We pack grouped food products into cartons on lines made of modules that stand side by side. We need a two-axis pick-and-place robot module, complete with its frame, product conveyor and a carton shuttle on a rail.

1. Volume: 200 modules a year.
2. Task: lift two product groups at once, 290 mm apart, off the conveyor and set them down level in open cartons. Together they weigh up to 10 kg and stand 50 mm high. Rate: up to 30 transfers a minute.
3. Cartons: 165 mm wide, 60 mm deep, flaps upright, four in a row at 290 mm pitch. The product must rise at least 200 mm from its resting place. Set-down within 3 mm. The end flaps at both outer ends of the pair are to be turned in during the same visit.
4. Formats: tools weigh up to 30 kg. A tool must come off without unplugging any line. Neither tool nor carton carrier may fit the wrong way round.
5. Product belt: 400 mm wide, top 822 mm above the floor, its middle 540 mm behind the module's middle, 0.5 m/s.
6. Carton rail: top face at 672 mm, its middle 45 mm behind the module's middle, lined up with the neighbour's rail. Shuttle travel at least 1.4 m, at up to 3 m/s. A runaway with four full cartons must be caught.
7. Size: at most 3.2 m along the line with everything that moves, 3.2 m deep with the doors shut, 3.2 m high. Mass at most 2,000 kg.
8. Supplies: 400 V three-phase, 16 A; compressed air at 6 bar.
9. Safety: full view and access from front and rear, locked while anything moves. Neighbouring modules close the two ends. The tool must not sink when power fails.
10. Surroundings: dry hall, 5 to 40 °C, wiped down.

# The design

**What the arm has to move**

1. Belt and cartons lie 540 − 45 = 495 mm apart. Thirty transfers a minute leave 1 s each way. I give 0.8 s to travel and the rest to gripping or release. Tool and product weigh 40 kg. Forearm, rods and wrist add an estimated 24 kg, so 64 kg hangs on the elbow.

**Keeping the motors off the arm**

2. *Hinged arm or slides.* A cross slide carrying a vertical slide would make the path. But a vertical slide for 40 kg weighs about as much again and travels with the load. Its open rails would also stand over food. I hang a hinged arm from the roof, with a 600 mm upper arm and a 750 mm forearm. The shoulder stands 2,530 mm up and 570 mm behind the middle, nearly above the belt. Over the cartons the wrist lies 525 mm across and 972 mm down from it, a reach of 1,105 mm. Stretched, the arm has 1,350 mm, so the elbow stays bent.

3. *Second drive.* At the elbow, servo and reducer would add at least 17 kg, or 17 × 9.81 × 0.6 = 100 N m at the shoulder. I put both drives on the roof, face to face. A 240 mm crank and a 600 mm rod swing the forearm as a parallelogram. During a transfer, crank and upper arm stand 83° to 123° apart, so the crank's lever stays above 200 mm and the rod sees at most 1,600 / 0.2 = 8 kN. The controller keeps clear of the dead centres.

4. *Level tool.* A wrist motor would add mass at the far end. Links do it instead: one above the upper arm holds the elbow plates level, and two 18 mm aluminium rods pass that on to the wrist. At 10 m/s², the load's centre, 0.43 m below the wrist, gives 172 N m. The rods' smallest lever is 74 mm, so each carries 1.2 kN; one buckles at about 6 kN. Their ends have fine and coarse threads, so turning a fitted rod sets its length.

5. *Torque.* In one transfer the upper arm rises 39° and sinks 20°. In 0.8 s that asks for 12.3 rad/s² and 167°/s.
   - Inertia: 64 × 0.6² = 23, the upper arm and the elbow's own parts 6, the rotor through the gear 10; together 39 kg m², or 480 N m.
   - Gravity: I allow 485 N m. The peak is about 965 N m.
   - Each drive gives 8 × 101 × 0.8 = 646 N m rated and 1,616 N m peak, at 200°/s. The arm's peak is 24% over the reducers' 780 N m for steady running, so they are bought with 1,900 N m for starts and stops, more than the motors can give.
   - Heating, with gravity averaging 450 N m over the arc: √(450² + 0.8 × 480²) = 622 N m, 4% under the rating. Travel in 0.75 s would take 546 N m for the inertia and √(450² + 0.75 × 546²) = 653 N m, just over it, so the controller is set to 0.8 s.
   - Brake: 12 × 101 = 1,212 N m, 2.5 times gravity.

**A roof that stays still**

6. Two 100 × 200 × 5 steel tubes carry the drives across 2,580 mm. With 250 kg shared between them, each sinks at most 0.14 mm, even with the load at mid-span. An 8 mm wall would add some 180 kg to the six roof tubes, for stiffness that isn't needed. The drive carrier is 24 mm steel plate; base and cheeks are dowelled as a set.

**Catching a runaway shuttle**

7. The shuttle runs on an aluminium rail with hardened V tracks, driven by rack and pinion. A belt drive would need a pulley at each end, where the neighbour's rail begins. Shuttle and four full cartons weigh about 53 kg and bring ½ × 53 × 3² = 239 J; the motor adds 500 N × 0.04 m = 20 J. Each 300 J absorber takes that with at least 6.5 kN. Four 40 mm uprights share it: 1.6 kN × 392 mm bends each with about 100 N/mm²; their 303 stainless steel yields at 190.

8. From 20 to 40 °C the rail outgrows its steel tracks by 0.5 mm, so the tracks have slots 3 mm longer than wide. Tracks on the underside too keep the rail from bowing. Power crosses a 4 mm gap by induction and data go by radio, so no cable trails.

**Tool and grip**

9. Four 75 mm cups at 0.7 bar hold 4 × 309 = 1,240 N; 10 kg at 20 m/s² needs 200 N. The heads are 150 mm deep, leaving 7.5 mm on each side in a 165 mm carton. Two spring-locked cartridges hold the tool, and all its air and vacuum passes through the coupling. The guide pins stand off the middle, as do the carton plate's dowels.

**Hoses, wires and guards**

10. Vacuum, air and bus lines run through the hollow upper arm and hang in free loops past the elbow. The controls, a 24 V buffer and the arm's amplifiers sit in the roof box, beside the drives; the feeds for rail and conveyor are on the left side beam. Four toughened-glass doors shut on buffers, 3 mm clear of their locking switches.

**Making 200 a year**

- Upper arm: sand-cast A356 round one core, which gives the hose passage; the flanks have 2° of draft.
- Crank, links, forearm and wrist: aluminium plate, with related bores milled in one set-up.
- Rail: 466 m a year justifies an extrusion die; only the locating ribs are milled.
- Frame: sawn tube, welded and coated, with bare stainless side beams. Sleeves carry the bolts' preload through the roof tubes.
- Covers and conveyor: laser-cut and bent sheet, stainless at the belt.
- Pins and shafts of arm and motors: turned 42CrMo4.
- Button panel: sintered nylon, with no mould.
- Bought: reducers, servo kits, brakes, encoders, bearings, rollers, drum motor, valves, cups and electrics.

**Assembly and service**

1. Join posts, side beams and roof frame.
2. Fit rail, shuttle and conveyor.
3. Stack the arm on the bench from the left drive to the right, then dowel the carrier base under both.
4. Level the coupling with the rods and lock them.
5. Hoist the arm onto the roof tubes; fit tool, doors, hood and electrics.
6. For service, a hatch in each side of the roof box opens onto a motor's brake and encoder.

**Check against the brief**

- 10 kg product, 30 kg tool: met for static torque, 485 N m against 646 N m.
- 30 transfers a minute: to be tested. Travel in 0.8 s keeps the heating 4% under the rating and leaves 0.2 s to grip or release. That margin rests on estimated masses; if weighing uses it up, the motors must be larger. The peak of 965 N m lies within the reducers' 1,900 N m for starts and stops.
- Level set-down: met by the linkage, once adjusted.
- Cartons: met; four nests and two heads at 290 mm, 166 mm between pegs.
- Lift of 200 mm: met; 202 mm at the cartons and 248 mm at the belt on the timed path.
- Within 3 mm: to be tested. Three arcminutes of play in each drive cost 1.2 mm.
- End flaps: missed while the next carton's flap stands upright; to be tested. The folder beside the waiting pair opens over the next carton, whose end flap must lie back or stay under about 10 mm. Before release the folder needs a path that clears an upright flap, tried on real cartons. The model still has the folder's old path.
- Tool change, one-way fit: met.
- Belt height, width and 0.5 m/s: met; 822 mm, 400 mm, and 520°/s on a 110 mm drum.
- Rail position: met; 672 mm high, 45 mm back, and a tongue lines it up with the next.
- Shuttle: met; 1.65 m at 3 m/s. Runaway: met on paper, 259 J against 300 J.
- Size: met; 2.77 m along the line (2.85 m with both absorbers pressed in), 2.90 m deep, 2.89 m high.
- Mass: met, to be weighed. The pieces add up to about 1,720 kg, over my own budget of 1,500 kg.
- Supplies: met for air at 6 bar; the current is to be measured. The drives and controls are rated at about 7 kW together, or 10 A before losses and power factor. A power factor under 0.63 would pass 16 A, so the cycle's current must be worked out before release.
- View, access and locking: met by design for the electric drives; the stop circuit is to be tested. The folders' air needs a safe shut-off, which isn't in the model yet.
- Power failure: not met for a tool on its way down; holding a tool at rest is to be tested. On the spring brakes alone the tool would sink about 4 mm in the 30 ms before they close, and a tool caught on its way down would run on further. So a 24 V buffer lets the amplifiers stop the arm and hold it from their capacitors until the brakes have closed. From 167°/s, or 2.9 rad/s, that takes 2.9 / 12.3 + 0.03 = 0.27 s, and the buffer gives 10 A for 0.4 s. A tool on its way down still runs on while it is braked, by up to 2.9² / (2 × 12.3) × 0.6 = 0.2 m. The brief allows no sinking, so this stays open until the buyer says what run-on is allowed; the descent speed must then be set to it. The moving arm's own energy covers most of the stop. For holding I allow a tenth of a motor's 2.9 kW as loss, 290 × 0.03 = 9 J; each amplifier's 230 µF yield ½ × 0.00023 × (560² − 300²) = 26 J. Whether the charge lasts has to be tested by cutting the power.
- Surroundings: met for a dry hall; the coated steel isn't meant for hosing. 5 to 40 °C isn't shown: the motors alone may heat the roof box with 2 × 290 = 580 W, so its losses must be summed and the fan sized to them.
- Other weak spots: the hose loops' flex life is to be tested, and a damaged carrier cheek means replacing the whole dowelled set.

design.py (build123d, millimetres) builds the pieces and their assembly, and ends with product, the parts list, where each made piece names the folder of its shop programs. Its other words: bodies: what moves as one, the first standing still; joins: how the copies of a body hold; joints: a tree, each at 0 in the pose drawn; stops: copies that meet at the end of a range; loops: pins that close a linkage; couples: gears, screws, belts and cables; cables: drawn only; order: each copy with the way it comes from, and how far; show: about six seconds of the product at work; yearly: how many are made in a year; spec: the ratings, loads, sizes and flows of such a product; drives: what moves each axis; tools: tool points with their payload; tolerances: datums, sizes and fits that matter, by piece. Part 1 of 6:

FILE: design.py
"""Two-axis pick-and-place robot, hung in a four-post packaging module with shuttle rail and conveyor."""

import math
from functools import cache

from build123d import *


PITCH = {3: 0.5, 4: 0.7, 5: 0.8, 6: 1, 8: 1.25, 10: 1.5, 12: 1.75, 16: 2, 30: 3.5}  # ISO 261 coarse threads
CLEAR = {3: 3.4, 4: 4.5, 5: 5.5, 6: 6.6, 8: 9, 10: 11, 12: 13.5, 16: 17.5}  # ISO 273 clearance holes
LEAD = 0.5  # lead-in chamfer of bores, spigots and shafts
SLIP, TIGHT = 0.04, 0.05  # a spigot is so much under its bore, a pressed shank so much over
FLOAT = 3  # in a long row of screws the holes are slots, so much longer than wide; the heads cover them
EDGE_BREAK = 0.3  # cut edges of pieces too large to tumble are brushed or filed off by so much
CLINCH_HOLE = 8.7
B3205, B6006, B6008, B6205 = (25, 52, 20.6), (30, 55, 13), (40, 68, 15), (25, 52, 15)  # ISO 15 bearings: bore, outside, width
SEAT = {size: round(size[1] - 0.02, 2) for size in (B3205, B6006, B6008, B6205)}  # bores that the outer rings are pressed into
BOTH = (-1, 1)


def grid(us, vs):
    return [(u, v) for u in us for v in vs]


def pair(half, middle=0):
    return (middle - half, middle + half)


def row(count, pitch, middle=0):
    return [middle + (k - (count - 1) / 2) * pitch for k in range(count)]


def circle(count, diameter, start=0):
    return [(diameter / 2 * math.cos(a := math.radians(start + k * 360 / count)), diameter / 2 * math.sin(a)) for k in range(count)]


def hanging(length, angle):
    """y and z of the end of a link that hangs at that angle from plumb, toward the rear."""
    return (length * math.sin(math.radians(angle)), -length * math.cos(math.radians(angle)))


CENTRE = [(0, 0)]

# Posts, feet and side beams
HALF_DEPTH = 1400
POST_X, POST_Y, POST_Z = 1060, 1215, 150
POST_W, POST_D, POST_WALL, POST_LENGTH = 150, 250, 8, 1710
END_PLATE_T, END_PLATE_IN = 20, 135  # foot and head plates; how far they reach inward from the post's middle
FOOT_D, FOOT_H, FOOT_Y, SPINDLE_D, SPINDLE_TOP = 145, 45, 67, 30, 190
SPINDLE_LOCK = SPINDLE_D / 2 + 16  # to the back of the set screw
BEAM_W, BEAM_H, BEAM_WALL, BEAM_LENGTH, BEAM_CAP_T = 80, 120, 4, 2574, 3
BEAM_X, BEAM_TOP = POST_X - (POST_W + BEAM_W) / 2, POST_Z + BEAM_H
BEAM_HOLE_D, BEAM_PITCH, BEAM_HOLES = 25, 90, 27
POST_BOLT_Y, POST_BOLT_Z = pair(50), pair(25, BEAM_H / 2)
CABLE_WAY_D, ACCESS_D = 30, 20
POST_CABLE_HOLE = (-35, -50)
JUNCTION, JUNCTION_Y, JUNCTION_Z = (85, 190, 102), (25, 415), 169
JUNCTION_SCREWS, JUNCTION_GLANDS, GLAND_OUT = grid(pair(75), [30]), ((-25, 5), (-25, 5, 35)), 20
BEAM_EARTH = (560, 200)

# Roof frame and hood
ROOF_Z = POST_Z + POST_LENGTH + END_PLATE_T
RHS_W, RHS_H, RHS_WALL = 100, 200, 5
ROOF_X, ROOF_END = 1110, POST_Y + POST_D / 2
DECK_Z = ROOF_Z + 2 * RHS_H
ARM_X, BEARER_HALF = 110, 280
ROOF_BOLTS, CROSS_BOLT, SLEEVE = grid([ROOF_X], pair(90, POST_Y)), (1025, ROOF_END - RHS_W / 2), (24, 5)  # three at each corner, right through the tubes
OUTRIGGER, OUTRIGGER_Y, OUTRIGGER_HOLES = (215, 20, 40), (-255, 60, 370, 880), (113, 199)  # they carry roof box and mounting plate
BEARER_OUT = pair(BEARER_HALF + RHS_W / 2, ARM_X)
SKIN_T, FASCIA_T, FASCIA_R, SIDE_T, SIDE_FLANGE = 2, 3, 7, 3, 45
HOOD_HALF, HOOD_BOTTOM, HOOD_TOP = 1165, 1892, DECK_Z + SKIN_T + FASCIA_T
FASCIA = [(ROOF_END + 0.5, HOOD_BOTTOM), (1412, HOOD_BOTTOM), (1424, 1940), (1398, HOOD_TOP), (1295, HOOD_TOP)]  # outer face, y and z
SIDE_X, ROOF_SHEET_END = ROOF_X + RHS_W / 2, 1385
SIDE_SCREWS = grid(row(4, 800), [ROOF_Z + RHS_H / 2])
FLANGE_X, FLANGE_Y, FASCIA_Y, FASCIA_X = 1138, (-700, -60, 60, 700), 1320, row(3, 1200 / 2)
BEARER_Y = (-1200, -400, 1040, 1240)
WINDOW = (*pair(BEARER_HALF + 40, ARM_X), -260, 905)

# Roof box and the electrics in it
BOX_X, BOX_Y, BOX_TOP, BOX_FOOT = (-315, 621), (-330, 960), 2761, 30
BOX_Z, BOX_MID = DECK_Z + SKIN_T, (sum(BOX_X) / 2, sum(BOX_Y) / 2)
BOX_SCREWS = grid((BEARER_OUT[0] - OUTRIGGER_HOLES[0], BEARER_OUT[1] + OUTRIGGER_HOLES[1]), OUTRIGGER_Y)
BOX_LOCK_X, BOX_LOCK_Z, LUG_T, LUG_H = pair(352), 2517, 3, 50
BOX_FLANGE = 50  # an unscrewed panel stands on its lower flange, and the upper one keeps it from tipping
HATCH, HATCH_OPENING, HATCH_SCREWS = 230, 180, grid(pair(103), pair(103))  # in each side wall, for a motor's cap, brake and encoder
VENTS = grid(row(12, 24, 250), (2400, 2500, 2600))
FAN, FAN_AT, FAN_SCREWS = (120, 38), (830, 2660), circle(4, 148.5, 45)  # 105 mm hole square
INLET_AT = (760, 2400)
EJECTOR_AT, EJECTOR, EJECTOR_PORT = (163, -200), (144, 200, 115), (-123, -50)
EJECTOR_SCREWS = grid(pair(50), pair(70))
STAY, STAYS = 20, grid((-230, 170), [2705])  # hold the mounting plate's top to the box's wall
GEAR_X, GEAR_Y, GEAR_H, GEAR_T, GEAR_FOOT = BOX_X[1] - SKIN_T - STAY, (-278, 400), 450, 5, 60  # mounting plate
GEAR_SCREWS, GEAR_EARTH = grid([BEARER_OUT[1] + OUTRIGGER_HOLES[0]], OUTRIGGER_Y[:3]), grid([370], (2320, 2355, INLET_AT[1] - 8))
BOX_EARTH = (620, GEAR_EARTH[1][1])
AMPLIFIER, AMPLIFIER_Y, AMPLIFIER_Z, AMPLIFIER_SCREWS = (170, 70, 220), (220, 320), 2570, grid([0], pair(120))
DIN_RAIL, DIN_Y, DIN_Z, DIN_SCREWS = (7.5, 458, 35), -47, 2600, grid(pair(200), [0])  # EN 60715 top-hat rail
DIN_UNITS = {"Breaker": (-228, 54), "Contactor": (-172, 45), "Power supply": (-110, 60), "Controller": (-15, 110), "Safety relay": (75, 45), "Fuse block": (112, 25), "Supply buffer": (154, 54)}  # y and width

# Doors
STILE_X, STILE_W, STILE_T, STILE_Z, STILE_LENGTH = 1072, 160, 25, 153, 1703
PIVOT_X, PIVOT_Y, PIVOT_D = 1115, HALF_DEPTH - SKIN_T - STILE_T / 2, 12
BUSH_D, BUSH_FLANGE, PIVOT_OUT, PIVOT_SUNK = 16, 3, 25, 15  # a pivot's shoulder stands so far out of its stile, and so far in it
COVER_LENGTH = 1666
COVER_MID = STILE_Z + STILE_LENGTH - COVER_LENGTH / 2
COVER_SCREWS = row(7, 245)
GLASS_T, GLASS_X, GLASS_BOTTOM, STRIP_T = 10, (4, 1078), 135, 8
GLASS_HOLE, GLASS_PAD, STRIP = 12, 1, (68, 1460)  # plastic liners and bushes keep all metal off the glass
GLASS_Y = PIVOT_Y - STILE_T / 2 - GLASS_PAD - GLASS_T
GLASS_SCREWS = grid((1012, 1052), row(3, 700, COVER_MID))
HANDLE_X, HANDLE_Z, HANDLE, HANDLE_SCREWS = 183, 1043, (270, 36, 12), pair(122)
DOOR_OPEN, DOOR_STOP, STOP_PAD = 90, (16, 20, 40), (10, 16, 36)
DOOR_STOP_AT = (PIVOT_X - (STILE_T + DOOR_STOP[0]) / 2 - STOP_PAD[0], ROOF_END + DOOR_STOP[1] / 2)
SHUT_STOP, SHUT_STOP_X, DOOR_BUFFER, DOOR_BUFFER_Z = (25, 40, 50), 660, (20, 10), 1843
DOOR_CABLE = (1060, 1350)
SWITCH_X, SWITCH, SWITCH_SCREWS = 705, (46, 63, 48), grid(pair(13), [1315])
TARGET, LOCK_PIN, SWITCH_GAP = (SWITCH[0], 6, 22), (10, 20), 3  # the door shuts on its buffer, clear of the switch
SWITCH_Y = GLASS_Y - TARGET[1] - SWITCH_GAP - SWITCH[1] / 2
PANEL_X, PANEL_Z, PANEL, PANEL_WALL = 1082, 1514, (76, 18, 302), 2.5
PANEL_SCREWS, PANEL_CABLE = grid([14], (-135, 20)), (14, -20)
LENS, LENS_Z, BUTTON_Z, BUTTON_D = (72, 68, 3), 115, (-66, -101), 22
PANEL_BOARD, PANEL_BOARD_Z, PANEL_BOARD_Y, PANEL_BOARD_HOLES = (64, 106), 92, 6, [(-27, -48), (27, -48), (-27, -22), (27, -22)]
BOARD_T = 1.6

# Rail and shuttle
UPRIGHT_D, UPRIGHT_TOP, UPRIGHT_Y = 40, 625, [k * BEAM_PITCH for k in (-1, 2, 4, 8)]
UPRIGHT_RELIEF = 0.5  # an upright seats on its beam's lower wall alone; its shoulder stands so far clear of the upper one
RAIL_Y, RAIL_Z = sum(UPRIGHT_Y[:2]) / 2, 630
RAIL_LENGTH, RAIL_W, RAIL_H, RAIL_WALL, RAIL_WEB = 2330, 180, 84, 10, 6
TRACK_W, TRACK_T, TRACK_EDGE, TRACK_HOLE_Y, TRACK_SCREWS = 30, 8, 98, 75, row(6, 440)
CHANNEL_Y, CHANNEL_W, CHANNEL_FLOOR, CHANNEL_T, REGISTER = 37, 50, -4, 12, (5, 2)  # the trough for conductors and buffers; the ribs that locate tracks and rack
RAIL_PLUGS, RAIL_PLUG_Z = row(4, 420), 3
RAIL_CLAMP, RAIL_CLAMP_SCREWS = (56, 67, 26), pair(18)
FISHPLATE, FISHPLATE_AT, FISHPLATE_SCREWS = (480, 26, 4), (922, -26), pair(215)
TONGUE, TONGUE_AT, TONGUE_SCREWS, TONGUE_EYES = (220, 36, 10), (1100, 10), (-70, 35), (72, 96)
RAIL_SPARES = (-1060, 690)  # one more hole at the left, one more screw at the right
MODULE, PINION_TEETH, RACK_W, RACK_H, RACK_SCREWS = 1.5, 30, 20, 12, row(6, 420)
PINION_D, RACK_BACK = MODULE * PINION_TEETH, CHANNEL_Y - CHANNEL_W / 2 - RAIL_WEB
RACK_PITCH_Y, RACK_Y = RACK_BACK - RACK_W + MODULE, RACK_BACK - 8  # its pitch line, and its screws
CONDUCTORS, CONDUCTOR_PITCH, CONDUCTOR_D, CONDUCTOR_SCREWS, RAIL_FEED = (1800, 46, 16), 24, 5, grid(row(5, 420), [0]), (-960, CHANNEL_Y)
BUFFER_X, BUFFER_Z, BUFFER_D, BUFFER_OUT, BUFFER_STROKE = 1035, 32, 25, 88, 40  # the block's inner face, and how far the tip stands out from it
BUFFER_BLOCK, BUFFER_FOOT, BUFFER_SCREWS = (30, 46, 55), (100, 15), grid(pair(36), pair(13))
STRIKER, STRIKER_X, STRIKER_SCREWS, STRIKER_GRIP = (50, 40, 40), 97, grid(pair(12), [0]), 29
SHUTTLE_X, SHUTTLE_Z = -175, 690
BASE, HOOD_T, SHUTTLE_H, SKIRT_DROP, HOOD_END = (600, 294, 12), 3, 100, 20, 185
ROLLER_X, ROLLER_ROOT, ROLLER_PLAY, ROLLER_STUD, ROLLER_THROW = (*pair(246), *pair(179)), 34, 0.07, 10, 0.75
ROLLERS = grid(ROLLER_X, pair(TRACK_EDGE + ROLLER_ROOT / 2 + ROLLER_PLAY))
WALL_X, WALL_T, WALL_SCREWS, SKIRT_SCREWS = (-288, 173), 15, pair(55), grid(pair(280), [BASE[2] / 2])
HOOD_SCREW_Z = 68
WALL_NOTCH, PLATE_DOWELS, PLATE_DOWEL_DEPTH = (100, 18), grid(WALL_X, [20]), 16  # the dowels stand off the middle, so that the plate fits one way only
SERVO_AT, SERVO, SERVO_PILOT, SERVO_SHAFT = (243, RACK_PITCH_Y - PINION_D / 2), (112, 83), 60, 14
SERVO_SCREWS = grid(pair(42, SERVO_AT[0]), pair(42, SERVO_AT[1]))
SHUTTLE_UNITS = {"Shuttle controller": ((50, 0), (150, 150, 60)), "Vacuum pump": ((-170, -50), (150, 80, 70)), "Pickup": ((0, CHANNEL_Y), (140, 44, 44))}
PICKUP_LEAD, PICKUP_GRIP = (-46, CHANNEL_Y), 36
LAMP, LAMP_Z = (160, 3, 8), -16
LAMP_LEAD, PUMP_HOSE = (-60, -125), (-60, -50)
SEAT_T, FORMAT_PLATE, NEST_PITCH = 12, (1120, 320, 10), 290
FORMAT_Z = SHUTTLE_H + SEAT_T
PEG_HALF, PEG_Y, PEG_D, PEG_H, NEST_BLOCK = 96, pair(95), 24, 36, (38, 30, 36)
NESTS = row(4, NEST_PITCH)
PEGS = grid([n + x for n in NESTS for x in pair(PEG_HALF)], PEG_Y)
NEST_CUPS = grid([n + x for n in NESTS for x in pair(41)], [0])

# Conveyor and scanner bridge
BELT_Y, BELT_W, BELT_T = sum(UPRIGHT_Y[2:]) / 2, 400, 2
DRUM_X, DRUM_Z, DRUM_D, DRUM_SHAFT, DRUM_FLATS = (-1115, 1220), 765, 110, 25, 20
DRUM_HALF, DRUM_CROWN = BELT_W / 2 + 4, 1  # the shells' outer thirds taper by so much, which centres the belt
TAKE_UP, TAKE_UP_LUG = (19, 40, 10), (10, 10, 24)  # an eye's radius, reach and thickness
CHEEK_X, CHEEK_Z, CHEEK_T, BED_HALF = (-1180, 1288), (662, 822), 4, 216
BED_X, BED_T, BED_BOTTOM = (-1050, 1150), 3, 668
BED_SCREWS, NUT_BAR = grid(row(12, 125, 12), [682]), (1420, 20, 5)
TIE_W, TIE_H, TIE_SCREWS = 50, 70, grid(pair(13), [681])
SCANNER_X, SCANNER_W, SCANNER_Y, SCANNER_Z, SCANNER_R = -876, 186, (-240, 320), (1058, 1309), 22
LEG_W, LEG_T, LEG_BOTTOM = 155, 8, 700
LEG_SCREWS, CAMERA_SCREWS, SCANNER_SCREW_Z = grid(pair(55), (725, 790)), grid(pair(25), [1160]), (1100, 1275)
LEG_GLANDS = grid(row(3, 32, 20), [1040])
THUMB_SCREWS = ((-1, 0), (1, 1))  # the side and the leg at which the cover's upper screw is a thumb screw
GUIDE_SLOT, GUIDE_SCREW = (1032, 776), (1072, 776)

# Arm: x counts from the arm's plane
SHOULDER_Y, SHOULDER_Z = 570, 2530
UPPER_ARM, FOREARM, CRANK, LEVEL_R = 600, 750, 240, 140
UPPER_ANGLE, FORE_ANGLE, CRANK_LEAD, ANCHOR_ANGLE, ROD_ANGLE = -80, 5, 12, -154, -52
SHOULDER_RANGE, SWING_RANGE = (-12, 50), (-25, 55)  # the controller also keeps swing less shoulder between -60 and 55, away from the drive rod's dead centres
ELBOW_BUFFER = (120, 60)  # on the forearm's pin; it meets the upper arm just beyond that upper limit
HUB_D, HUB_HALF, HUB_ROOM, HUB_WEB, ARM_WALL = 176, 55, 146, 20, 8
BARREL_D, BARREL_HALF, BARREL_BORE, BARREL_ROOM = 96, 121, 62, 78
ARM_ROWS = [(0, 46, 74), (100, 48, 68), (200, 54, 61), (300, 65, 54), (400, 81, 48), (500, 98, 43), (600, 108, 38)]  # along, half width, half depth
THROATS, CORE_R = ((40, 26, 56), (UPPER_ARM, 92, 30)), 2  # where the hollow opens into hub and barrel
HOSE_IN_D, HOSE_OUT_D, HOSE_OUT_AT, DRAFT = 44, 34, 450, 2
LID_T, LID_SCREWS = 3, circle(6, 161, 0)
CRANK_X, CRANK_T, CRANK_HUB = 92, 30, 76
LINK_T, LINK_EYE, LINK_SHANK, PIN_D, COLLAR_D = 24, 33, 30, 24, 32
WASHER_T = 6
DRIVE_ROD_X, LEVEL_LINK_X = 88, 20  # the faces that their bearings are flush with
SPACER_T, PLATE_T = 8, 20
ELBOW_PLATE_X, FOREARM_X = 125, 152
ELBOW_EYE, WRIST_EYE, NOSE_EYE, ELBOW_TIE = 48, 32, 24, (-100, -45)
CROSS_TUBE_AT, CROSS_TUBE_D, CROSS_SPIGOT, CROSS_SCREWS = (390, 552), 50, 26, circle(4, 38, 45)
ROD_X, ROD_D, ROD_END, BALL_W, ROD_NUT_T = 188, 18, 28, 16, 6  # ROD_END: from the ball to the nut
ROD_FINE = 1.25  # the pitch at a rod's upper end; the lower one is coarse, so that turning the rod sets its length
ROD_PIN_D, BALL_BORE = 25, 12
HOSE_GUIDE, HOSE_GUIDE_Z, HOSE_GUIDE_SCREWS, HOSE_BORES = (20, (32, 130), 24), -365, (42, 56), ((119, 12.2), (91, 7.2))
HOSE_LOOP = 80  # between upper arm and guides the hoses bow out to the rear in a free loop, which the elbow draws out as it stretches

# Drive carrier
PAD_T, PAD_W, CARRIER_T, CARRIER_HALF, CARRIER_Y = 23, 70, 24, BEARER_HALF + 30, (-130, 330)  # pads, base and cheeks are finished from 25
CARRIER_Z = DECK_Z + PAD_T + CARRIER_T - SHOULDER_Z
CARRIER_BOLT_Y, CARRIER_DOWEL_Y, CARRIER_SLOT = (-90, 30, 170, 290), 100, (-70, 137, 230)
CHEEK_BOLT_Y, CHEEK_DOWEL_Y, CARRIER_EARTH = (-90, 70, 180), (-45, 125), (200, -110)
BASE_CLAMPS = grid(pair(180), (-60, 250))  # holes by which the plate is held down for facing
STOP_R, ARM_STOPS, CRANK_STOPS = 165, (-131, 9), (-42, 106)
STOP_PIN_D, STOP_COLLAR, STOP_RING_D, STOP_RINGS = 40, (50, 8), 72, (56, 40)  # the rings' lengths for the upper arm and the crank
HOSE_POST, HOSE_POST_AT, HOSE_POST_SCREWS, HOSE_SLOT_Z = (15, 40, 415), (-200, 310), grid([0], pair(11)), 165

# Drive: z runs from the reducer's output face toward the motor
RATIO = 101
OUTPUT_D, OUTPUT_PILOT, OUTPUT_BOLTS, OUTPUT_DOWEL = 146, 80, circle(12, 125, 15), circle(1, 125)
CLOCK_HEAD, CLOCK_SHANK = (10, 11), (8, 12)  # the diamond pin that clocks a link on its reducer: across and long
CASE_D, CASE_FLANGE, CASE_SEAT, CASE_LENGTH, CASE_BOLTS = 160, (200, 15), 45, 90, circle(12, 180, 15)
MOTOR_SPIGOT, MOTOR_FLANGE, MOTOR_BOLTS, MOTOR_SHAFT = 110, 150, circle(4, 130, 45), 24  # IEC 60072 flange FF130
FLANGE_Z, FRONT_BEARING, STATOR_Z, REAR_BEARING, HOUSING_END, SHIELD_END = 102, 97, (122, 212), 222, 232, 244
HOUSING_D, HOUSING_FLANGE, STATOR_D, STATOR_BORE, ROTOR_BORE, SHIELD_D, SEAL_D = 116, 10, 96, 62, 32, 114, 40
HOUSING_SCREWS, REAR_SEAT = circle(4, 132), B6205[1] + 0.02  # the rear bearing floats, pressed by its wave washer
SHIELD_SCREWS, PHASE_HOLE, MOTOR_EARTH, WAVE_T = circle(4, 106, 45), circle(1, 87, 90), circle(1, 96, 150), 1
BRAKE_D, BRAKE_END, BRAKE_SCREWS, SPACER_SCREWS = 80, 276, circle(4, 68), grid(pair(19), pair(28))
KEY, KEY_Z, KEY_DEPTH = (8, 7, 25), (60, 260), 4  # DIN 6885 A
ENCODER_D, ENCODER_END, ENCODER_SHAFT, ENCODER_SCREWS = 54, 296, 10, circle(2, 44)
HUB_END, DISC_END, TAIL_WASHER = BRAKE_END - 1, ENCODER_END - 2, (4.3, 12, 1)  # one screw in the shaft's tail clamps encoder disc, brake hub and rear bearing
BOARD_SPACER, CAP_SPACER, BRAKE_BOARD_D = 25, 15, 80
CAP_D, CAP_T, CAP_Z, SOCKETS = 120, 5, BRAKE_END + BOARD_SPACER + BOARD_T + CAP_SPACER, circle(2, 32, 90)
SOCKET_FLANGE, SOCKET_HOLE, SOCKET_SCREWS, SIGNAL_PLUG = (30, 30, 3), 18, grid(pair(11.5), pair(11.5)), (-7, -30)
OUTPUT_X = (-HUB_HALF, CRANK_X + CRANK_T)
CARRIER_FACE = (OUTPUT_X[0] - CASE_SEAT + CARRIER_T, OUTPUT_X[1] + CASE_SEAT - CARRIER_T)  # the cheeks' inner faces

# Wrist and tool: from the wrist's axis
WRIST_X, WRIST_T, WRIST_TOP = 120, 25, 135
YOKE_BAR, YOKE_GUSSET, YOKE_SCREWS, NIPPLES = (40, 67), 22, grid([0], (85, 118)), grid(pair(32), [-24])
MASTER_Z, MASTER_T, MASTER_HALF, MASTER_SCREWS = -113, 30, 60, grid(pair(42), [-94])
MASTER_DOWELS, MASTER_DOWEL, MASTER_DOWEL_IN = grid(pair(24), [MASTER_SCREWS[0][1]]), (10, 40), 16  # they keep the coupling level between its cheeks
LOCKS, LOCK_D, LOCK_FLANGE, LOCK_PORT, STUD = grid(pair(38), [0]), 56, (68, 8), 22, (20, 24)  # on the middle line of the face, over the tool's weight
GUIDE_PINS, GUIDE_D, GUIDE_PIN, GUIDE_BUSH = grid(pair(60), [42]), 16, (24, 40), (26, 16)  # a pin's shank and nose; DIN 179 bush
COUPLING_PORTS = grid(pair(20), [-45])
AIR_HALF, AIR_BACK, AIR_Y, AIR_SCREW_X, AIR_BORE = 104, 96, 84, pair(30), 4  # the air lines' own coupling, on the rear faces
MANIFOLD, MANIFOLD_SCREWS, PORT_X, PORT_Z, GAUGE_Z = (210, 60, 55), grid(pair(80), [-30]), (*pair(COUPLING_PORTS[1][0]), *pair(58), *pair(94)), 38, 17
BLOW_OFF_X = 78
AIR_PORTS = grid((*PORT_X[2:], *pair(BLOW_OFF_X), 0), [AIR_Y])
VALVE_SCREWS, VALVE_BOLTS, VALVE_H = grid(pair(98), [22]), grid(pair(78), [-22]), 30
VALVE_PORTS, PORT_SEAT = grid(PORT_X[2:], [0]), (14, 1.6)  # seats of the 10 x 2 O-rings, squeezed 20%
HUB_NECK, HUB_BLOCK, HUB_SCREWS = (75, 20), (136, 52), grid((*pair(115), *pair(60)), [-165])
HUB_POCKET, HEAD_POCKET, HEAD_POCKETS, POCKET_R = (256, 72, 40), (57, 38, 73), grid(pair(40.5), pair(30)), 11  # from below, to keep the tool light
TOOL_HALF, TOOL_T, TOOL_BOTTOM, DOUBLER_T = 62, 8, -249, 3
TOOL_DECK, DECK_SCREWS = (470, 12), row(4, 140)
FOLDER_PIVOT, FOLDER_T, FOLDER_TIP, FOLDER_SHAFT, FOLDER_JOURNAL = (291, -178), 20, -390, 22, 16
FOLDER_PIN, STROKE, CYLINDER_X, CYLINDER_SCREWS = (264, -270), 16, (100, 195), grid((112, 183), pair(14))
BLADE, BLADE_SCREWS, TIP_PIN = (52, 120, 8), grid((-10, 0), [0]), (0, 20)
BUSH_COLLAR, BUSH_LENGTH = 2, 12  # ISO 2795 flanged bush, 16 x 20 x 12
HEAD_POSTS, HEAD_POST_D, HEAD_TOP = grid(pair(44), pair(36)), 14, -420
HEAD_BLOCK, HEAD_CROWN, SPARE_PORTS = (150, 110, 87), (64, 16), grid(pair(57), [0])
HEAD_BOX, HEAD_BOX_T, SOLE_GAP, SOLE_T = (190, 150, 91), 1.5, 10, 20  # a head goes into a carton that stands between the pegs
CUP_PROUD = 12  # the bellows take up this much of the products' height
HEAD_CUPS, CUP_D, SOLE_POSTS = grid(pair(45), [0]), 75, grid([0], pair(40))
PLUNGER, PLUNGER_STROKE = (-20, 58), 30  # pushes the product off the cups
HEAD_CUP_H, NEST_CUP_H, CUP_STEM, TEE_STEM, TEE_ARM = HEAD_BOX[2] + SOLE_GAP + SOLE_T + CUP_PROUD, 56, 10, 5, 15


# ---- Features

UP, DOWN = (Align.CENTER, Align.CENTER, Align.MIN), (Align.CENTER, Align.CENTER, Align.MAX)


def toward(axis, side):
    return ("+" if side > 0 else "-") + axis


def seats(way, level, points):
    """Places on the face at that level which looks that way ("+x"); points give the other two coordinates, in the order x, y, z."""
    k = "xyz".index(way[1])
    normal = [int(way[0] + "1") * (i == k) for i in range(3)]
    return [Plane((*p[:k], level, *p[k:]), x_dir=(0, 1, 0) if k == 0 else (1, 0, 0), z_dir=normal).location for p in points]


def drill(way, level, points, d, depth):
    with Locations(*seats(way, level, points)):
        Cylinder(d / 2, depth, align=DOWN, mode=Mode.SUBTRACT)


def tap(way, level, points, d, depth, pitch=None):
    """Blind threads, with the core hole two pitches deeper."""
    pitch = pitch or PITCH[d]
    drill(way, level, points, d, depth)
    drill(way, level, points, d - pitch, depth + 2 * pitch)


def bore(way, level, points, d, depth):
    """Fitting holes, with a lead-in."""
    drill(way, level, points, d, depth)
    with Locations(*seats(way, level, points)):
        Cone(d / 2 - LEAD, d / 2 + LEAD, 2 * LEAD, align=DOWN, mode=Mode.SUBTRACT)


def counterbore(way, level, points, d, depth):
    """Holes for socket cap screws whose heads lie sunk."""
    drill(way, level, points, CLEAR[d], depth)
    drill(way, level, points, {5: 10, 6: 11, 8: 15, 10: 18}[d], d + 1)


def gallery(axis, half, points):
    """Air ways right through, with an M10 port at each end."""
    for side in BOTH:
        drill(toward(axis, side), side * half, points, 10, 13)
    drill("+" + axis, half, points, 10 - PITCH[10], 2 * half)


def boss(way, level, points, d, height):
    with Locations(*seats(way, level, points)):
        Cylinder(d / 2, height, align=UP)


def block(x, y, z, mode=Mode.ADD):
    with Locations((sum(x) / 2, sum(y) / 2, sum(z) / 2)):
        Box(abs(x[1] - x[0]), abs(y[1] - y[0]), abs(z[1] - z[0]), mode=mode)


def slots(way, level, points, length, width, depth, angle=0):
    with BuildSketch() as slot:
        SlotOverall(length, width, rotation=angle)
    with Locations(*seats(way, level, points)):
        add(Solid.extrude(slot.face(), (0, 0, -depth)), mode=Mode.SUBTRACT)


def pockets(way, level, points, size, radius):
    with BuildSketch() as pocket:
        RectangleRounded(*size[:2], radius)
    with Locations(*seats(way, level, points)):
        add(Solid.extrude(pocket.face(), (0, 0, -size[2])), mode=Mode.SUBTRACT)


def break_edges(sheet, thickness, size):
    """Chamfers a flat or bent sheet's rim, and the openings it has so far, on both faces; size 0 leaves it as it comes off the laser."""
    across = lambda edge: edge.geom_type == GeomType.LINE and abs(edge.length - thickness) < 0.01
    rim = [face for face in sheet.faces() if any(map(across, face.edges()))]
    if size:
        chamfer([edge for edge in sheet.edges() if not across(edge) and any(edge in face.edges() for face in rim)], size)


def break_ends(bar, axis, size):
    """Chamfers both sawn ends of a tube or profile, inside and out; size 0 leaves them as they come off the saw."""
    ends = bar.faces().sort_by(axis)
    if size:
        chamfer(ends[0].edges() + ends[-1].edges(), size)


def outline(plane, points, corner=fillet):
    """A sketch through points (u, v) or (u, v, size of the rounded or chamfered corner)."""
    with BuildSketch(plane) as sketch:
        Polygon(*[p[:2] for p in points], align=None)
        for u, v, *size in points:
            if size:
                corner(sketch.vertices().sort_by_distance((u, v, 0))[0], size[0])
    return sketch.sketch


def half_section(*points):
    """The section of a round piece, through points (diameter, z) or (diameter, z, chamfer)."""
    return outline(Plane.XZ, [(d / 2, *rest) for d, *rest in points], chamfer)


def mirrored(points):
    """The right half of an outline, and its mirror image."""
    return [*points, *[(-u, *rest) for u, *rest in reversed(points)]]


def folded(plane, path, thickness, radii=None):
    """The section of a bent sheet that lies left of the path; bends have one thickness of inner radius."""
    ways = [(Vector(b) - Vector(a)).normalized() for a, b in zip(path, path[1:])]
    near, far = [], []
    for k, point in enumerate(path):
        before, after = ways[max(k - 1, 0)], ways[min(k, len(ways) - 1)]
        across = Vector(-(before + after).Y, (before + after).X) * thickness / (1 + before.dot(after))
        inner = radii[k - 1] if radii and 0 < k < len(ways) else thickness
        sizes = [(inner + thickness,), (inner,)][:: 1 if before.cross(after).Z > 0 else -1] if 0 < k < len(ways) else [(), ()]
        near.append((*point, *sizes[0]))
        far.append((point[0] + across.X, point[1] + across.Y, *sizes[1]))
    return outline(plane, near + far[::-1])


def round_eyes(plane, eyes):
    """A sketch drawn taut round circles (u, v, radius) that follow each other anticlockwise."""
    corners = []
    for (u0, v0, r0), (u1, v1, r1) in zip(eyes, eyes[1:] + eyes[:1]):
        a = math.atan2(v1 - v0, u1 - u0) - math.acos((r0 - r1) / math.hypot(u1 - u0, v1 - v0))
        corners += [(u0 + r0 * math.cos(a), v0 + r0 * math.sin(a)), (u1 + r1 * math.cos(a), v1 + r1 * math.sin(a))]
    with BuildSketch(plane) as sketch:
        with BuildLine():
            for k, (u, v, r) in enumerate(eyes):
                start, end = corners[2 * k - 1], corners[2 * k]
                first, last = (math.degrees(math.atan2(p[1] - v, p[0] - u)) for p in (start, end))
                CenterArc((u, v), r, first, (last - first) % 360)
                Line(end, corners[2 * k + 1])
        make_face()
    return sketch.sketch


def hollow_section(plane, width, height, wall):
    """EN 10219 rectangular tube."""
    with BuildSketch(plane) as sketch:
        RectangleRounded(width, height, 2 * wall)
        RectangleRounded(width - 2 * wall, height - 2 * wall, wall, mode=Mode.SUBTRACT)
    return sketch.sketch


def moved(points, du=0, dv=0):
    return [(u + du, v + dv) for u, v in points]


# ---- Frame

@cache
def make_post():
    with BuildPart() as post:
        extrude(hollow_section(Plane.XY, POST_W, POST_D, POST_WALL), POST_LENGTH)
        drill("-x", -POST_W / 2, grid(POST_BOLT_Y, POST_BOLT_Z), 8, POST_WALL)
        drill("-x", -POST_W / 2, [(0, BEAM_H / 2)], CABLE_WAY_D, POST_WALL)
    return post.part


def end_plate():
    """What foot plate and head plate share: the outline, and the seat of the door's bush."""
    with BuildSketch() as sketch:
        with Locations((0, (HALF_DEPTH - POST_Y - END_PLATE_IN) / 2)):
            RectangleRounded(POST_W, HALF_DEPTH - POST_Y + END_PLATE_IN, 6)
        with Locations((PIVOT_X - POST_X, PIVOT_Y - POST_Y)):
            Circle(BUSH_D / 2, mode=Mode.SUBTRACT)
    return sketch.sketch


@cache
def make_foot_plate(edge_break=EDGE_BREAK):
    with BuildPart() as plate:
        extrude(end_plate(), END_PLATE_T / 2, both=True)
        break_edges(plate, END_PLATE_T, edge_break)
        drill("+z", END_PLATE_T / 2, [(0, FOOT_Y)], SPINDLE_D + 1, END_PLATE_T)  # the thread is in the nut welded on top
        drill("+x", POST_W / 2, [(FOOT_Y, 0)], 8, POST_W / 2)
        drill("+x", POST_W / 2, [(FOOT_Y, 0)], CLEAR[8], POST_W / 2 - SPINDLE_LOCK - 4)
    return plate.part


@cache
def make_head_plate(edge_break=EDGE_BREAK):
    with BuildPart() as plate:
        extrude(end_plate(), END_PLATE_T / 2, both=True)
        break_edges(plate, END_PLATE_T, edge_break)
        drill("+z", END_PLATE_T / 2, moved([*ROOF_BOLTS, CROSS_BOLT], -POST_X, -POST_Y), 12, END_PLATE_T)
        drill("+z", END_PLATE_T / 2, moved([DOOR_CABLE], -POST_X, -POST_Y), 12, END_PLATE_T)
        drill("+z", END_PLATE_T / 2, [POST_CABLE_HOLE], CABLE_WAY_D, END_PLATE_T)
    return plate.part


@cache
def make_door_stop():
    """One at the foot and one at the head: the open door's stile lies flat against their pads."""
    with BuildPart() as stop:
        Box(*DOOR_STOP, align=UP)
    return stop.part


@cache
def make_shut_stop():
    """Welded under a cross beam; its buffer takes the door as it shuts."""
    with BuildPart() as stop:
        Box(*SHUT_STOP, align=DOWN)
        tap("+y", SHUT_STOP[1] / 2, [(0, DOOR_BUFFER_Z - ROOF_Z)], 6, 12)
    return stop.part


@cache
def make_side_beam(edge_break=EDGE_BREAK, side=1):
    """The perforated beam on the right; the one on the left also carries the junction boxes."""
    with BuildPart() as beam:
        extrude(hollow_section(Plane.XZ.shift_origin((0, 0, BEAM_H / 2)), BEAM_W, BEAM_H, BEAM_WALL), BEAM_LENGTH / 2, both=True)
        break_ends(beam, Axis.Y, edge_break)
        drill("+z", BEAM_H, grid([0], row(BEAM_HOLES, BEAM_PITCH)), BEAM_HOLE_D, BEAM_WALL)
        drill("+z", BEAM_H, grid([0], UPRIGHT_Y), UPRIGHT_D, BEAM_WALL)  # the uprights stand in these at their full thickness
        drill("-z", 0, grid([0], UPRIGHT_Y), CLEAR[12], BEAM_WALL)
        bolts = grid([y + dy for y in pair(POST_Y) for dy in POST_BOLT_Y], POST_BOLT_Z)
        drill(toward("x", side), side * BEAM_W / 2, bolts, CLEAR[8], BEAM_WALL)
        drill(toward("x", -side), -side * BEAM_W / 2, bolts, ACCESS_D, BEAM_WALL)
        if edge_break:  # the holes that stay open, in the top and the inner wall
            walls = beam.faces().sort_by(Axis.Z)[-1], beam.faces().sort_by(Axis.X, reverse=side > 0)[-1]
            chamfer([edge for wall in walls for hole in wall.inner_wires() for edge in hole.edges()], edge_break)
        if side < 0:
            drill("-x", -BEAM_W / 2, grid(pair(POST_Y), [BEAM_H / 2]), CABLE_WAY_D, BEAM_WALL)
            drill("+x", BEAM_W / 2, moved([BEAM_EARTH], 0, -POST_Z), 4, BEAM_WALL)
            for y in JUNCTION_Y:
                drill("+x", BEAM_W / 2, moved(JUNCTION_SCREWS, y, JUNCTION_Z - POST_Z), 4, BEAM_WALL)
                drill("+x", BEAM_W / 2, moved([(0, JUNCTION_SCREWS[0][1])], y, JUNCTION_Z - POST_Z), CABLE_WAY_D, BEAM_WALL)
    return beam.part


def make_feed_beam(edge_break=EDGE_BREAK):
    return make_side_beam(edge_break, -1)


@cache
def make_beam_cap():
    with BuildPart() as cap:
        with BuildSketch():
            RectangleRounded(BEAM_W - BEAM_WALL, BEAM_H - BEAM_WALL, 1.5 * BEAM_WALL)
        extrude(amount=BEAM_CAP_T)
        slots("+z", BEAM_CAP_T, [(0, 48)], 50, 8, BEAM_CAP_T)
        slots("+z", BEAM_CAP_T, [(0, 16)], 30, 14, BEAM_CAP_T)
    return cap.part


def sleeved(points):
    """Holes in a roof tube for a bolt, and for the sleeve that takes its preload."""
    drill("-z", -RHS_H / 2, points, CLEAR[12], RHS_WALL)
    drill("+z", RHS_H / 2, points, SLEEVE[0] + 0.5, RHS_WALL)


@cache
def make_bolt_sleeve():
    """Stands on a roof tube's lower wall, and is welded into its upper one."""
    outside, wall = SLEEVE
    with BuildPart() as sleeve:
        Cylinder(outside / 2, RHS_H - RHS_WALL, align=UP)
        drill("-z", 0, CENTRE, outside - 2 * wall, RHS_H)
    return sleeve.part


@cache
def make_outrigger():
    """Welded to a bearer's flank, level with its top."""
    with BuildPart() as outrigger:
        Box(*OUTRIGGER, align=(Align.MIN, Align.CENTER, Align.MAX))
        tap("+z", 0, grid(OUTRIGGER_HOLES, [0]), 6, 14)
    return outrigger.part


@cache
def make_roof_beam():
    with BuildPart() as beam:
        extrude(hollow_section(Plane.XZ, RHS_W, RHS_H, RHS_WALL), ROOF_END, both=True)
        sleeved([(0, side * y) for side in BOTH for _, y in ROOF_BOLTS])
        drill("+x", RHS_W / 2, moved(SIDE_SCREWS, 0, -ROOF_Z - RHS_H / 2), 5, RHS_WALL)
    return beam.part


@cache
def make_cross_beam():
    with BuildPart() as beam:
        extrude(hollow_section(Plane.YZ, RHS_W, RHS_H, RHS_WALL), ROOF_X - RHS_W / 2, both=True)
        sleeved(grid(pair(CROSS_BOLT[0]), [0]))
        for x in pair(SWITCH_X):
            drill("-z", -RHS_H / 2, moved(SWITCH_SCREWS, x, RHS_W / 2 - ROOF_END), 5, RHS_WALL)
    return beam.part


@cache
def make_bearer():
    with BuildPart() as bearer:
        extrude(hollow_section(Plane.XZ, RHS_W, RHS_H, RHS_WALL), ROOF_END, both=True)
        drill("+z", RHS_H / 2, grid([0], BEARER_Y), 5, RHS_WALL)
    return bearer.part


@cache
def make_carrier_pad():
    with BuildPart() as pad:
        block(pair(PAD_W / 2), CARRIER_Y, (0, PAD_T))
        drill("+z", PAD_T, grid([0], CARRIER_BOLT_Y), 16, PAD_T)
        drill("+z", PAD_T, [(0, CARRIER_DOWEL_Y)], 12, PAD_T)
    return pad.part


# ---- Hood and roof box

@cache
def make_fascia(edge_break=EDGE_BREAK):
    with BuildPart() as fascia:
        extrude(folded(Plane.YZ, moved(FASCIA, -ROOF_END, -HOOD_TOP), FASCIA_T, [FASCIA_R] * 3), HOOD_HALF, both=True)
        break_edges(fascia, FASCIA_T, edge_break)
        drill("+z", 0, grid([*pair(FLANGE_X), *FASCIA_X], [FASCIA_Y - ROOF_END]), CLEAR[6], FASCIA_T)
        drill("-z", HOOD_BOTTOM - HOOD_TOP, moved([DOOR_CABLE], 0, -ROOF_END), 12, FASCIA_T)
    return fascia.part


FLANGE_NUTS = grid([FLANGE_X - SIDE_X], [*FLANGE_Y, *pair(FASCIA_Y)])


@cache
def make_hood_side(edge_break=EDGE_BREAK):
    """Closes the fascias' ends"""
    low, inset = HOOD_BOTTOM + FASCIA_T + 1 - DECK_Z, FASCIA_T + 2
    with BuildPart() as side:
        extrude(folded(Plane.XZ, [(SIDE_T, low), (SIDE_T, 0), (-SIDE_FLANGE, 0)], SIDE_T), HALF_DEPTH + 50, both=True)
        edge = [(FASCIA[1][0] - inset, low, FASCIA_R), (FASCIA[2][0] - inset, FASCIA[2][1] - DECK_Z), (FASCIA[3][0] - inset - 3, -20), (FASCIA[3][0] - inset - 3, 0)]
        extrude(outline(Plane.YZ, mirrored(edge)), 2 * SIDE_FLANGE, both=True, mode=Mode.INTERSECT)
        break_edges(side, SIDE_T, edge_break)
        slots("+x", SIDE_T, moved(SIDE_SCREWS, 0, -DECK_Z), CLEAR[5] + FLOAT, CLEAR[5], SIDE_T)
        drill("+z", 0, FLANGE_NUTS, CLINCH_HOLE, SIDE_T)
    return side.part


ROOF_SCREWS, BEARER_SCREWS = grid(pair(FLANGE_X), FLANGE_Y), grid(pair(BEARER_HALF, ARM_X), BEARER_Y)
ROOF_NUTS = grid(FASCIA_X, pair(FASCIA_Y))
ROOF_GROMMET, GROMMET = (500, -60), (100, 50)


@cache
def make_roof_sheet(side, edge_break):
    """Half of the roof, open where the arm comes through"""
    with BuildPart() as sheet:
        block(pair(SIDE_X), (side * 0.5, side * ROOF_SHEET_END), (0, SKIN_T))
        extrude(outline(Plane.XY, [(WINDOW[i], WINDOW[j], 10) for i, j in ((0, 2), (1, 2), (1, 3), (0, 3))]), SKIN_T, mode=Mode.SUBTRACT)
        break_edges(sheet, SKIN_T, edge_break)
        drill("+z", SKIN_T, ROOF_SCREWS + BOX_SCREWS + GEAR_SCREWS + grid(pair(FLANGE_X), pair(FASCIA_Y)), CLEAR[6], SKIN_T)
        drill("+z", SKIN_T, BEARER_SCREWS, CLEAR[5], SKIN_T)
        drill("+z", SKIN_T, ROOF_NUTS, CLINCH_HOLE, SKIN_T)
        slots("+z", SKIN_T, [ROOF_GROMMET], *GROMMET, SKIN_T, 90)
    return sheet.part


def make_front_roof(edge_break=EDGE_BREAK):
    return make_roof_sheet(-1, edge_break)


def make_rear_roof(edge_break=EDGE_BREAK):
    return make_roof_sheet(1, edge_break)


@cache
def make_roof_box(edge_break=EDGE_BREAK):
    (left, right), height = BOX_X, BOX_TOP - BOX_Z
    with BuildPart() as box:
        path = [(right + BOX_FOOT, SKIN_T), (right, SKIN_T), (right, height), (left, height), (left, SKIN_T), (left - BOX_FOOT, SKIN_T)]
        extrude(folded(Plane.XZ.offset(-BOX_Y[1]), path, SKIN_T), BOX_Y[1] - BOX_Y[0])
        slots("-x", left, moved(VENTS, 0, -BOX_Z), 80, 7, SKIN_T, 90)
        fan_y, fan_z = FAN_AT[0], FAN_AT[1] - BOX_Z
        slots("+x", right, grid(row(7, 12, fan_y), [fan_z]), 84, 7, SKIN_T, 90)
        for way, level in zip(("-x", "+x"), BOX_X):
            pockets(way, level, [(SHOULDER_Y, SHOULDER_Z - BOX_Z)], (HATCH_OPENING, HATCH_OPENING, SKIN_T), 10)
        break_edges(box, SKIN_T, edge_break)
        drill("+z", SKIN_T, BOX_SCREWS, CLEAR[6], SKIN_T)
        drill("+z", height, moved(EJECTOR_SCREWS, *EJECTOR_AT), CLEAR[6], SKIN_T)
        drill("+z", height, moved([EJECTOR_PORT], *EJECTOR_AT), 40, SKIN_T)
        drill("+x", right, moved(FAN_SCREWS, fan_y, fan_z), CLEAR[4], SKIN_T)
        drill("+x", right, moved([INLET_AT], 0, -BOX_Z), 25.5, SKIN_T)
        drill("+x", right, moved([BOX_EARTH], 0, -BOX_Z), 4, SKIN_T)
        drill("+x", right, moved(STAYS, 0, -BOX_Z), CLEAR[6], SKIN_T)
        for way, level in zip(("-x", "+x"), BOX_X):
            drill(way, level, moved(HATCH_SCREWS, SHOULDER_Y, SHOULDER_Z - BOX_Z), CLINCH_HOLE, SKIN_T)
    return box.part


@cache
def make_hatch(edge_break=EDGE_BREAK):
    with BuildPart() as hatch:
        with BuildSketch():
            RectangleRounded(HATCH, HATCH, 8)
        extrude(amount=SKIN_T)
        break_edges(hatch, SKIN_T, edge_break)
        drill("+z", SKIN_T, HATCH_SCREWS, CLEAR[6], SKIN_T)
    return hatch.part


@cache
def make_box_panel(edge_break=EDGE_BREAK):
    half, low, high = (BOX_X[1] - BOX_X[0]) / 2 - SKIN_T - 2, BOX_Z + 0.5 - BOX_LOCK_Z, BOX_TOP - SKIN_T - 0.5 - BOX_LOCK_Z
    with BuildPart() as panel:
        extrude(folded(Plane.YZ, [(-BOX_FLANGE, low), (0, low), (0, high), (-BOX_FLANGE, high)], SKIN_T), half, both=True)
        break_edges(panel, SKIN_T, edge_break)
        drill("+y", 0, grid(BOX_LOCK_X, [0]), CLEAR[6], SKIN_T)
    return panel.part


LUG_REACH = (BOX_X[1] - BOX_X[0]) / 2 - SKIN_T - BOX_LOCK_X[1]


@cache
def make_panel_lug():
    """Spot-welded inside the roof box"""
    with BuildPart() as lug:
        extrude(folded(Plane.XY, [(0, -45), (0, 0), (-LUG_REACH - 15, 0)], LUG_T), LUG_H / 2, both=True)
        drill("+y", 0, [(-LUG_REACH, 0)], CLINCH_HOLE, LUG_T)
    return lug.part


@cache
def make_mounting_plate():
    with BuildPart() as plate:
        extrude(folded(Plane.XZ.offset(-GEAR_Y[1]), [(-GEAR_FOOT, 0), (0, 0), (0, GEAR_H)], GEAR_T, [8]), GEAR_Y[1] - GEAR_Y[0])
        drill("+z", GEAR_T, moved(GEAR_SCREWS, -GEAR_X), CLEAR[6], GEAR_T)
        for y in AMPLIFIER_Y:
            drill("+x", 0, moved(AMPLIFIER_SCREWS, y, AMPLIFIER_Z - BOX_Z), 5, GEAR_T)
        drill("+x", 0, moved(DIN_SCREWS, DIN_Y, DIN_Z - BOX_Z), 5, GEAR_T)
        drill("+x", 0, moved(GEAR_EARTH, 0, -BOX_Z), 4, GEAR_T)
        drill("+x", 0, moved(STAYS, 0, -BOX_Z), 6, GEAR_T)
    return plate.part


# ---- Doors: x runs toward the hinge, y outward

@cache
def make_stile(panel=False):
    with BuildPart() as stile:
        with BuildSketch():
            RectangleRounded(STILE_W, STILE_T, SKIN_T)
        extrude(amount=STILE_LENGTH)
        for way, level in (("-z", 0), ("+z", STILE_LENGTH)):
            drill(way, level, [(PIVOT_X - STILE_X, 0)], PIVOT_D, PIVOT_SUNK)
            tap(way, level, [(PIVOT_X - STILE_X, 0)], 10, PIVOT_SUNK + 20)
        tap("-x", -STILE_W / 2, grid([0], [COVER_MID - STILE_Z + z for z in COVER_SCREWS]), 5, 11)
        drill("-y", -STILE_T / 2, moved(GLASS_SCREWS, -STILE_X, -STILE_Z), 8, STILE_T)
        if panel:
            drill("-y", -STILE_T / 2, moved(PANEL_SCREWS, PANEL_X - STILE_X, PANEL_Z - STILE_Z), CLEAR[4], STILE_T)
            drill("-y", -STILE_T / 2, moved([PANEL_CABLE], PANEL_X - STILE_X, PANEL_Z - STILE_Z), 12, STILE_T)
    return stile.part


def make_panel_stile():
    return make_stile(True)


@cache
def make_stile_cover(edge_break=EDGE_BREAK, panel=False):
    half, front = STILE_W / 2 + SKIN_T, STILE_T / 2 + SKIN_T
    with BuildPart() as cover:
        extrude(folded(Plane.XY, mirrored([(half, -STILE_T / 2), (half, front)]), SKIN_T), COVER_LENGTH / 2, both=True)
        break_edges(cover, SKIN_T, edge_break)
        drill("-x", -half, grid([0], COVER_SCREWS), CLEAR[5], SKIN_T)
        if panel:
            drill("+y", front, moved(PANEL_SCREWS, PANEL_X - STILE_X, PANEL_Z - COVER_MID), CLEAR[4], SKIN_T)
            drill("+y", front, moved([PANEL_CABLE], PANEL_X - STILE_X, PANEL_Z - COVER_MID), 12, SKIN_T)
    return cover.part


def make_panel_cover(edge_break=EDGE_BREAK):
    return make_stile_cover(edge_break, True)


@cache
def make_glass_strip(thickness=STRIP_T):
    """Clamps the glass to the stile all along its edge, between two liners"""
    with BuildPart() as strip:
        with BuildSketch(Plane.XZ):
            RectangleRounded(*STRIP, 5)
        extrude(amount=thickness / 2, both=True)
        drill("+y", thickness / 2, moved(GLASS_SCREWS, -(GLASS_SCREWS[0][0] + GLASS_SCREWS[-1][0]) / 2, -COVER_MID), CLEAR[8], thickness)
    return strip.part


def make_glass_liner():
    return make_glass_strip(GLASS_PAD)

@cache
def make_door_handle():
    half, reach = HANDLE[0] / 2, HANDLE[1]
    with BuildPart() as handle:
        extrude(outline(Plane.XY, mirrored([(half - 26, reach - 12, 8), (half - 26, 0), (half, 0), (half, reach, 14)])), HANDLE[2] / 2, both=True)
        tap("-y", 0, grid(HANDLE_SCREWS, [0]), 6, 14)
    return handle.part


@cache
def make_button_panel():
    width, depth, height = PANEL
    with BuildPart() as panel:
        with BuildSketch(Plane.XZ):
            RectangleRounded(width, height, 3)
        extrude(amount=-depth)
        block(pair(width / 2 - PANEL_WALL), (0, depth - LENS[2] - 1.5), pair(height / 2 - PANEL_WALL), Mode.SUBTRACT)
        block(pair(LENS[0] / 2 + 0.2), (depth - LENS[2], depth), pair(LENS[1] / 2 + 0.2, LENS_Z), Mode.SUBTRACT)
        block(pair(LENS[0] / 2 - 3), (0, depth), pair(LENS[1] / 2 - 3, LENS_Z), Mode.SUBTRACT)
        drill("+y", depth, grid([0], BUTTON_Z), BUTTON_D + 0.4, depth)
        boss("+y", 0, PANEL_SCREWS, 11, depth - 1)
        drill("-y", 0, PANEL_SCREWS, 5, 10)
        board_holes = moved(PANEL_BOARD_HOLES, 0, PANEL_BOARD_Z)
        boss("+y", PANEL_BOARD_Y, board_holes, 7, depth - PANEL_BOARD_Y - 1)
        drill("-y", PANEL_BOARD_Y, board_holes, 2.3, 9.5)
    return panel.part


@cache
def make_lamp_lens():
    with BuildPart() as lens:
        with BuildSketch():
            RectangleRounded(LENS[0], LENS[1], 1)
        extrude(amount=LENS[2])
    return lens.part


@cache
def make_panel_board():
    with BuildPart() as board:
        Box(*PANEL_BOARD, BOARD_T, align=UP)
        drill("+z", BOARD_T, [(-x, y) for x, y in PANEL_BOARD_HOLES], 3.2, BOARD_T)
    return board.part


# ---- Rail and shuttle

@cache
def make_upright():
    top, spigot, foot = UPRIGHT_TOP - BEAM_TOP, UPRIGHT_D - 0.2, BEAM_WALL - BEAM_H
    with BuildPart() as upright:
        revolve(half_section((0, foot), (spigot, foot, 1), (spigot, UPRIGHT_RELIEF), (UPRIGHT_D, UPRIGHT_RELIEF + LEAD), (UPRIGHT_D, top, 1), (0, top)), Axis.Z)
        tap("-z", foot, CENTRE, 12, 26)
        tap("+z", top, CENTRE, 10, 26)
    return upright.part


CLAMP_Z = UPRIGHT_TOP + RAIL_CLAMP[2] / 2 - RAIL_Z
RAIL_CLAMP_HOLES = grid([x + dx for x in pair(BEAM_X) for dx in RAIL_CLAMP_SCREWS], [CLAMP_Z])
TONGUE_HOLES = moved(grid(TONGUE_SCREWS, [0]), *TONGUE_AT)
FISHPLATE_HOLES = moved(grid(FISHPLATE_SCREWS, [0]), *FISHPLATE_AT)
BUFFER_BLOCKS = grid(pair(BUFFER_X + BUFFER_BLOCK[0] / 2), [CHANNEL_Y])
TRACK_BACK = TRACK_EDGE - TRACK_W


def rail_section(stock=0):
    """stock: what the extrusion has on the ribs' flanks, against which the tracks and the rack lie."""
    top, inner, (front, rear), (rib, rise) = RAIL_H / 2, RAIL_W / 2 - RAIL_WALL, pair(CHANNEL_W / 2, CHANNEL_Y), REGISTER
    ribs = lambda *flanks: [p for a, b in flanks for p in ((a, top), (a, top + rise), (b, top + rise), (b, top))]
    edge = [(-RAIL_W / 2, top, 1), *ribs((-TRACK_BACK - stock, rib - TRACK_BACK)), *ribs((RACK_BACK - stock, front))[:3], (front, CHANNEL_FLOOR, 1.5), (rear, CHANNEL_FLOOR, 1.5),
            *ribs((rear, TRACK_BACK + stock))[1:], (RAIL_W / 2, top, 1), (RAIL_W / 2, -top, 1), (-RAIL_W / 2, -top, 1)]
    high, floor = top - RAIL_WALL, CHANNEL_FLOOR - CHANNEL_T
    chambers = ([(-inner, -high), (RACK_BACK, -high), (RACK_BACK, high), (-inner, high)], [(front, -high), (inner, -high), (inner, high), (TRACK_BACK, high), (TRACK_BACK, floor), (front, floor)])
    with BuildSketch() as section:
        add(outline(Plane.XY, edge[::-1]))
        for chamber in chambers:
            add(outline(Plane.XY, [(*corner, 1.5) for corner in chamber]), mode=Mode.SUBTRACT)
    return section.sketch


@cache
def make_rail(edge_break=EDGE_BREAK):
    with BuildPart() as rail:
        extrude(Plane.YZ * rail_section(), RAIL_LENGTH / 2, both=True)
        break_ends(rail, Axis.X, edge_break)
        for side in BOTH:
            drill(toward("z", side), side * RAIL_H / 2, grid(TRACK_SCREWS, pair(TRACK_HOLE_Y)), 6, RAIL_WALL)
            drill(toward("y", side), side * RAIL_W / 2, RAIL_CLAMP_HOLES, 8, RAIL_WALL)
        drill("+z", RAIL_H / 2, grid(RACK_SCREWS, [RACK_Y]), 5, RAIL_WALL)
        drill("+z", CHANNEL_FLOOR, [RAIL_FEED], 25, CHANNEL_T)
        drill("-z", -RAIL_H / 2, [RAIL_FEED], 25, RAIL_WALL)
        drill("+z", CHANNEL_FLOOR, moved(CONDUCTOR_SCREWS, 0, CHANNEL_Y), 5, CHANNEL_T)
        drill("+z", CHANNEL_FLOOR, [p for at in BUFFER_BLOCKS for p in moved(BUFFER_SCREWS, *at)], 8, CHANNEL_T)
        front = ("-y", -RAIL_W / 2)
        drill(*front, TONGUE_HOLES + [(-x, z) for x, z in TONGUE_HOLES], CLEAR[8], RAIL_WALL)
        drill(*front, grid(RAIL_SPARES, [TONGUE_AT[1]]), 8, RAIL_WALL)
        drill(*front, FISHPLATE_HOLES + grid(RAIL_PLUGS, [RAIL_PLUG_Z]), 6, RAIL_WALL)
    return rail.part


@cache
def make_buffer_block():
    """Holds a shock absorber in the rail's trough, in line with the shuttle's striker"""
    (length, width, height), (foot, thickness) = BUFFER_BLOCK, BUFFER_FOOT
    with BuildPart() as holder:
        Box(foot, width, thickness, align=UP)
        Box(length, width, height, align=UP)
        drill("+z", thickness, BUFFER_SCREWS, CLEAR[8], thickness)
        drill("+x", length / 2, [(0, BUFFER_Z - CHANNEL_FLOOR)], BUFFER_D, length)
    return holder.part


@cache
def make_striker():
    """Hangs under the shuttle, and runs in the rail's trough"""
    with BuildPart() as striker:
        Box(*STRIKER, align=DOWN)
        drill("+z", 0, STRIKER_SCREWS, CLEAR[8], STRIKER[2])
        drill("-z", -STRIKER[2], STRIKER_SCREWS, 15, STRIKER[2] - STRIKER_GRIP)
    return striker.part


@cache
def make_rail_clamp():
    """On top of an upright, with +y toward the rail."""
    width, length, height = RAIL_CLAMP
    face = RAIL_Y - RAIL_W / 2 - UPRIGHT_Y[0]
    with BuildPart() as clamp:
        block(pair(width / 2), (face - length, face), (0, height))
        chamfer(clamp.edges().filter_by(Axis.Z).group_by(Axis.Y)[0], 2)
        counterbore("+z", height, CENTRE, 10, height)
        drill("+y", face, grid(RAIL_CLAMP_SCREWS, [height / 2]), CLEAR[8], length)
    return clamp.part


@cache
def make_fishplate():
    with BuildPart() as plate:
        with BuildSketch():
            RectangleRounded(FISHPLATE[0], FISHPLATE[1], 3)
        extrude(amount=FISHPLATE[2])
        drill("+z", FISHPLATE[2], grid(FISHPLATE_SCREWS, [0]), CLEAR[6], FISHPLATE[2])
    return plate.part


@cache
def make_rail_tongue():
    """Lines the rail up with that of the next module."""
    with BuildPart() as tongue:
        with BuildSketch():
            RectangleRounded(TONGUE[0], TONGUE[1], 4)
        extrude(amount=TONGUE[2])
        drill("+z", TONGUE[2], grid(TONGUE_SCREWS + TONGUE_EYES, [0]), 8, TONGUE[2])
    return tongue.part


STRIKER_HOLES = [p for x in pair(STRIKER_X) for p in moved(STRIKER_SCREWS, x, CHANNEL_Y)]


def unit_screws(name):
    (x, y), size = SHUTTLE_UNITS[name]
    return grid(pair(size[0] / 2 - 12, x), [y])


@cache
def make_shuttle_base():
    with BuildPart() as base:
        Box(*BASE, align=UP)
        top = BASE[2]
        drill("+z", top, ROLLERS, ROLLER_STUD, top)
        drill("+z", top, STRIKER_HOLES, 8, top)
        drill("+z", top, grid(WALL_X, WALL_SCREWS) + SERVO_SCREWS, CLEAR[6], top)
        bore("+z", top, [SERVO_AT], SERVO_PILOT, top)
        drill("+z", top, [p for name in SHUTTLE_UNITS for p in unit_screws(name)], 5, top)
        drill("+z", top, [PICKUP_LEAD, LAMP_LEAD], 12, top)
        for side in BOTH:
            tap(toward("y", side), side * BASE[1] / 2, SKIRT_SCREWS, 5, 11)
    return base.part
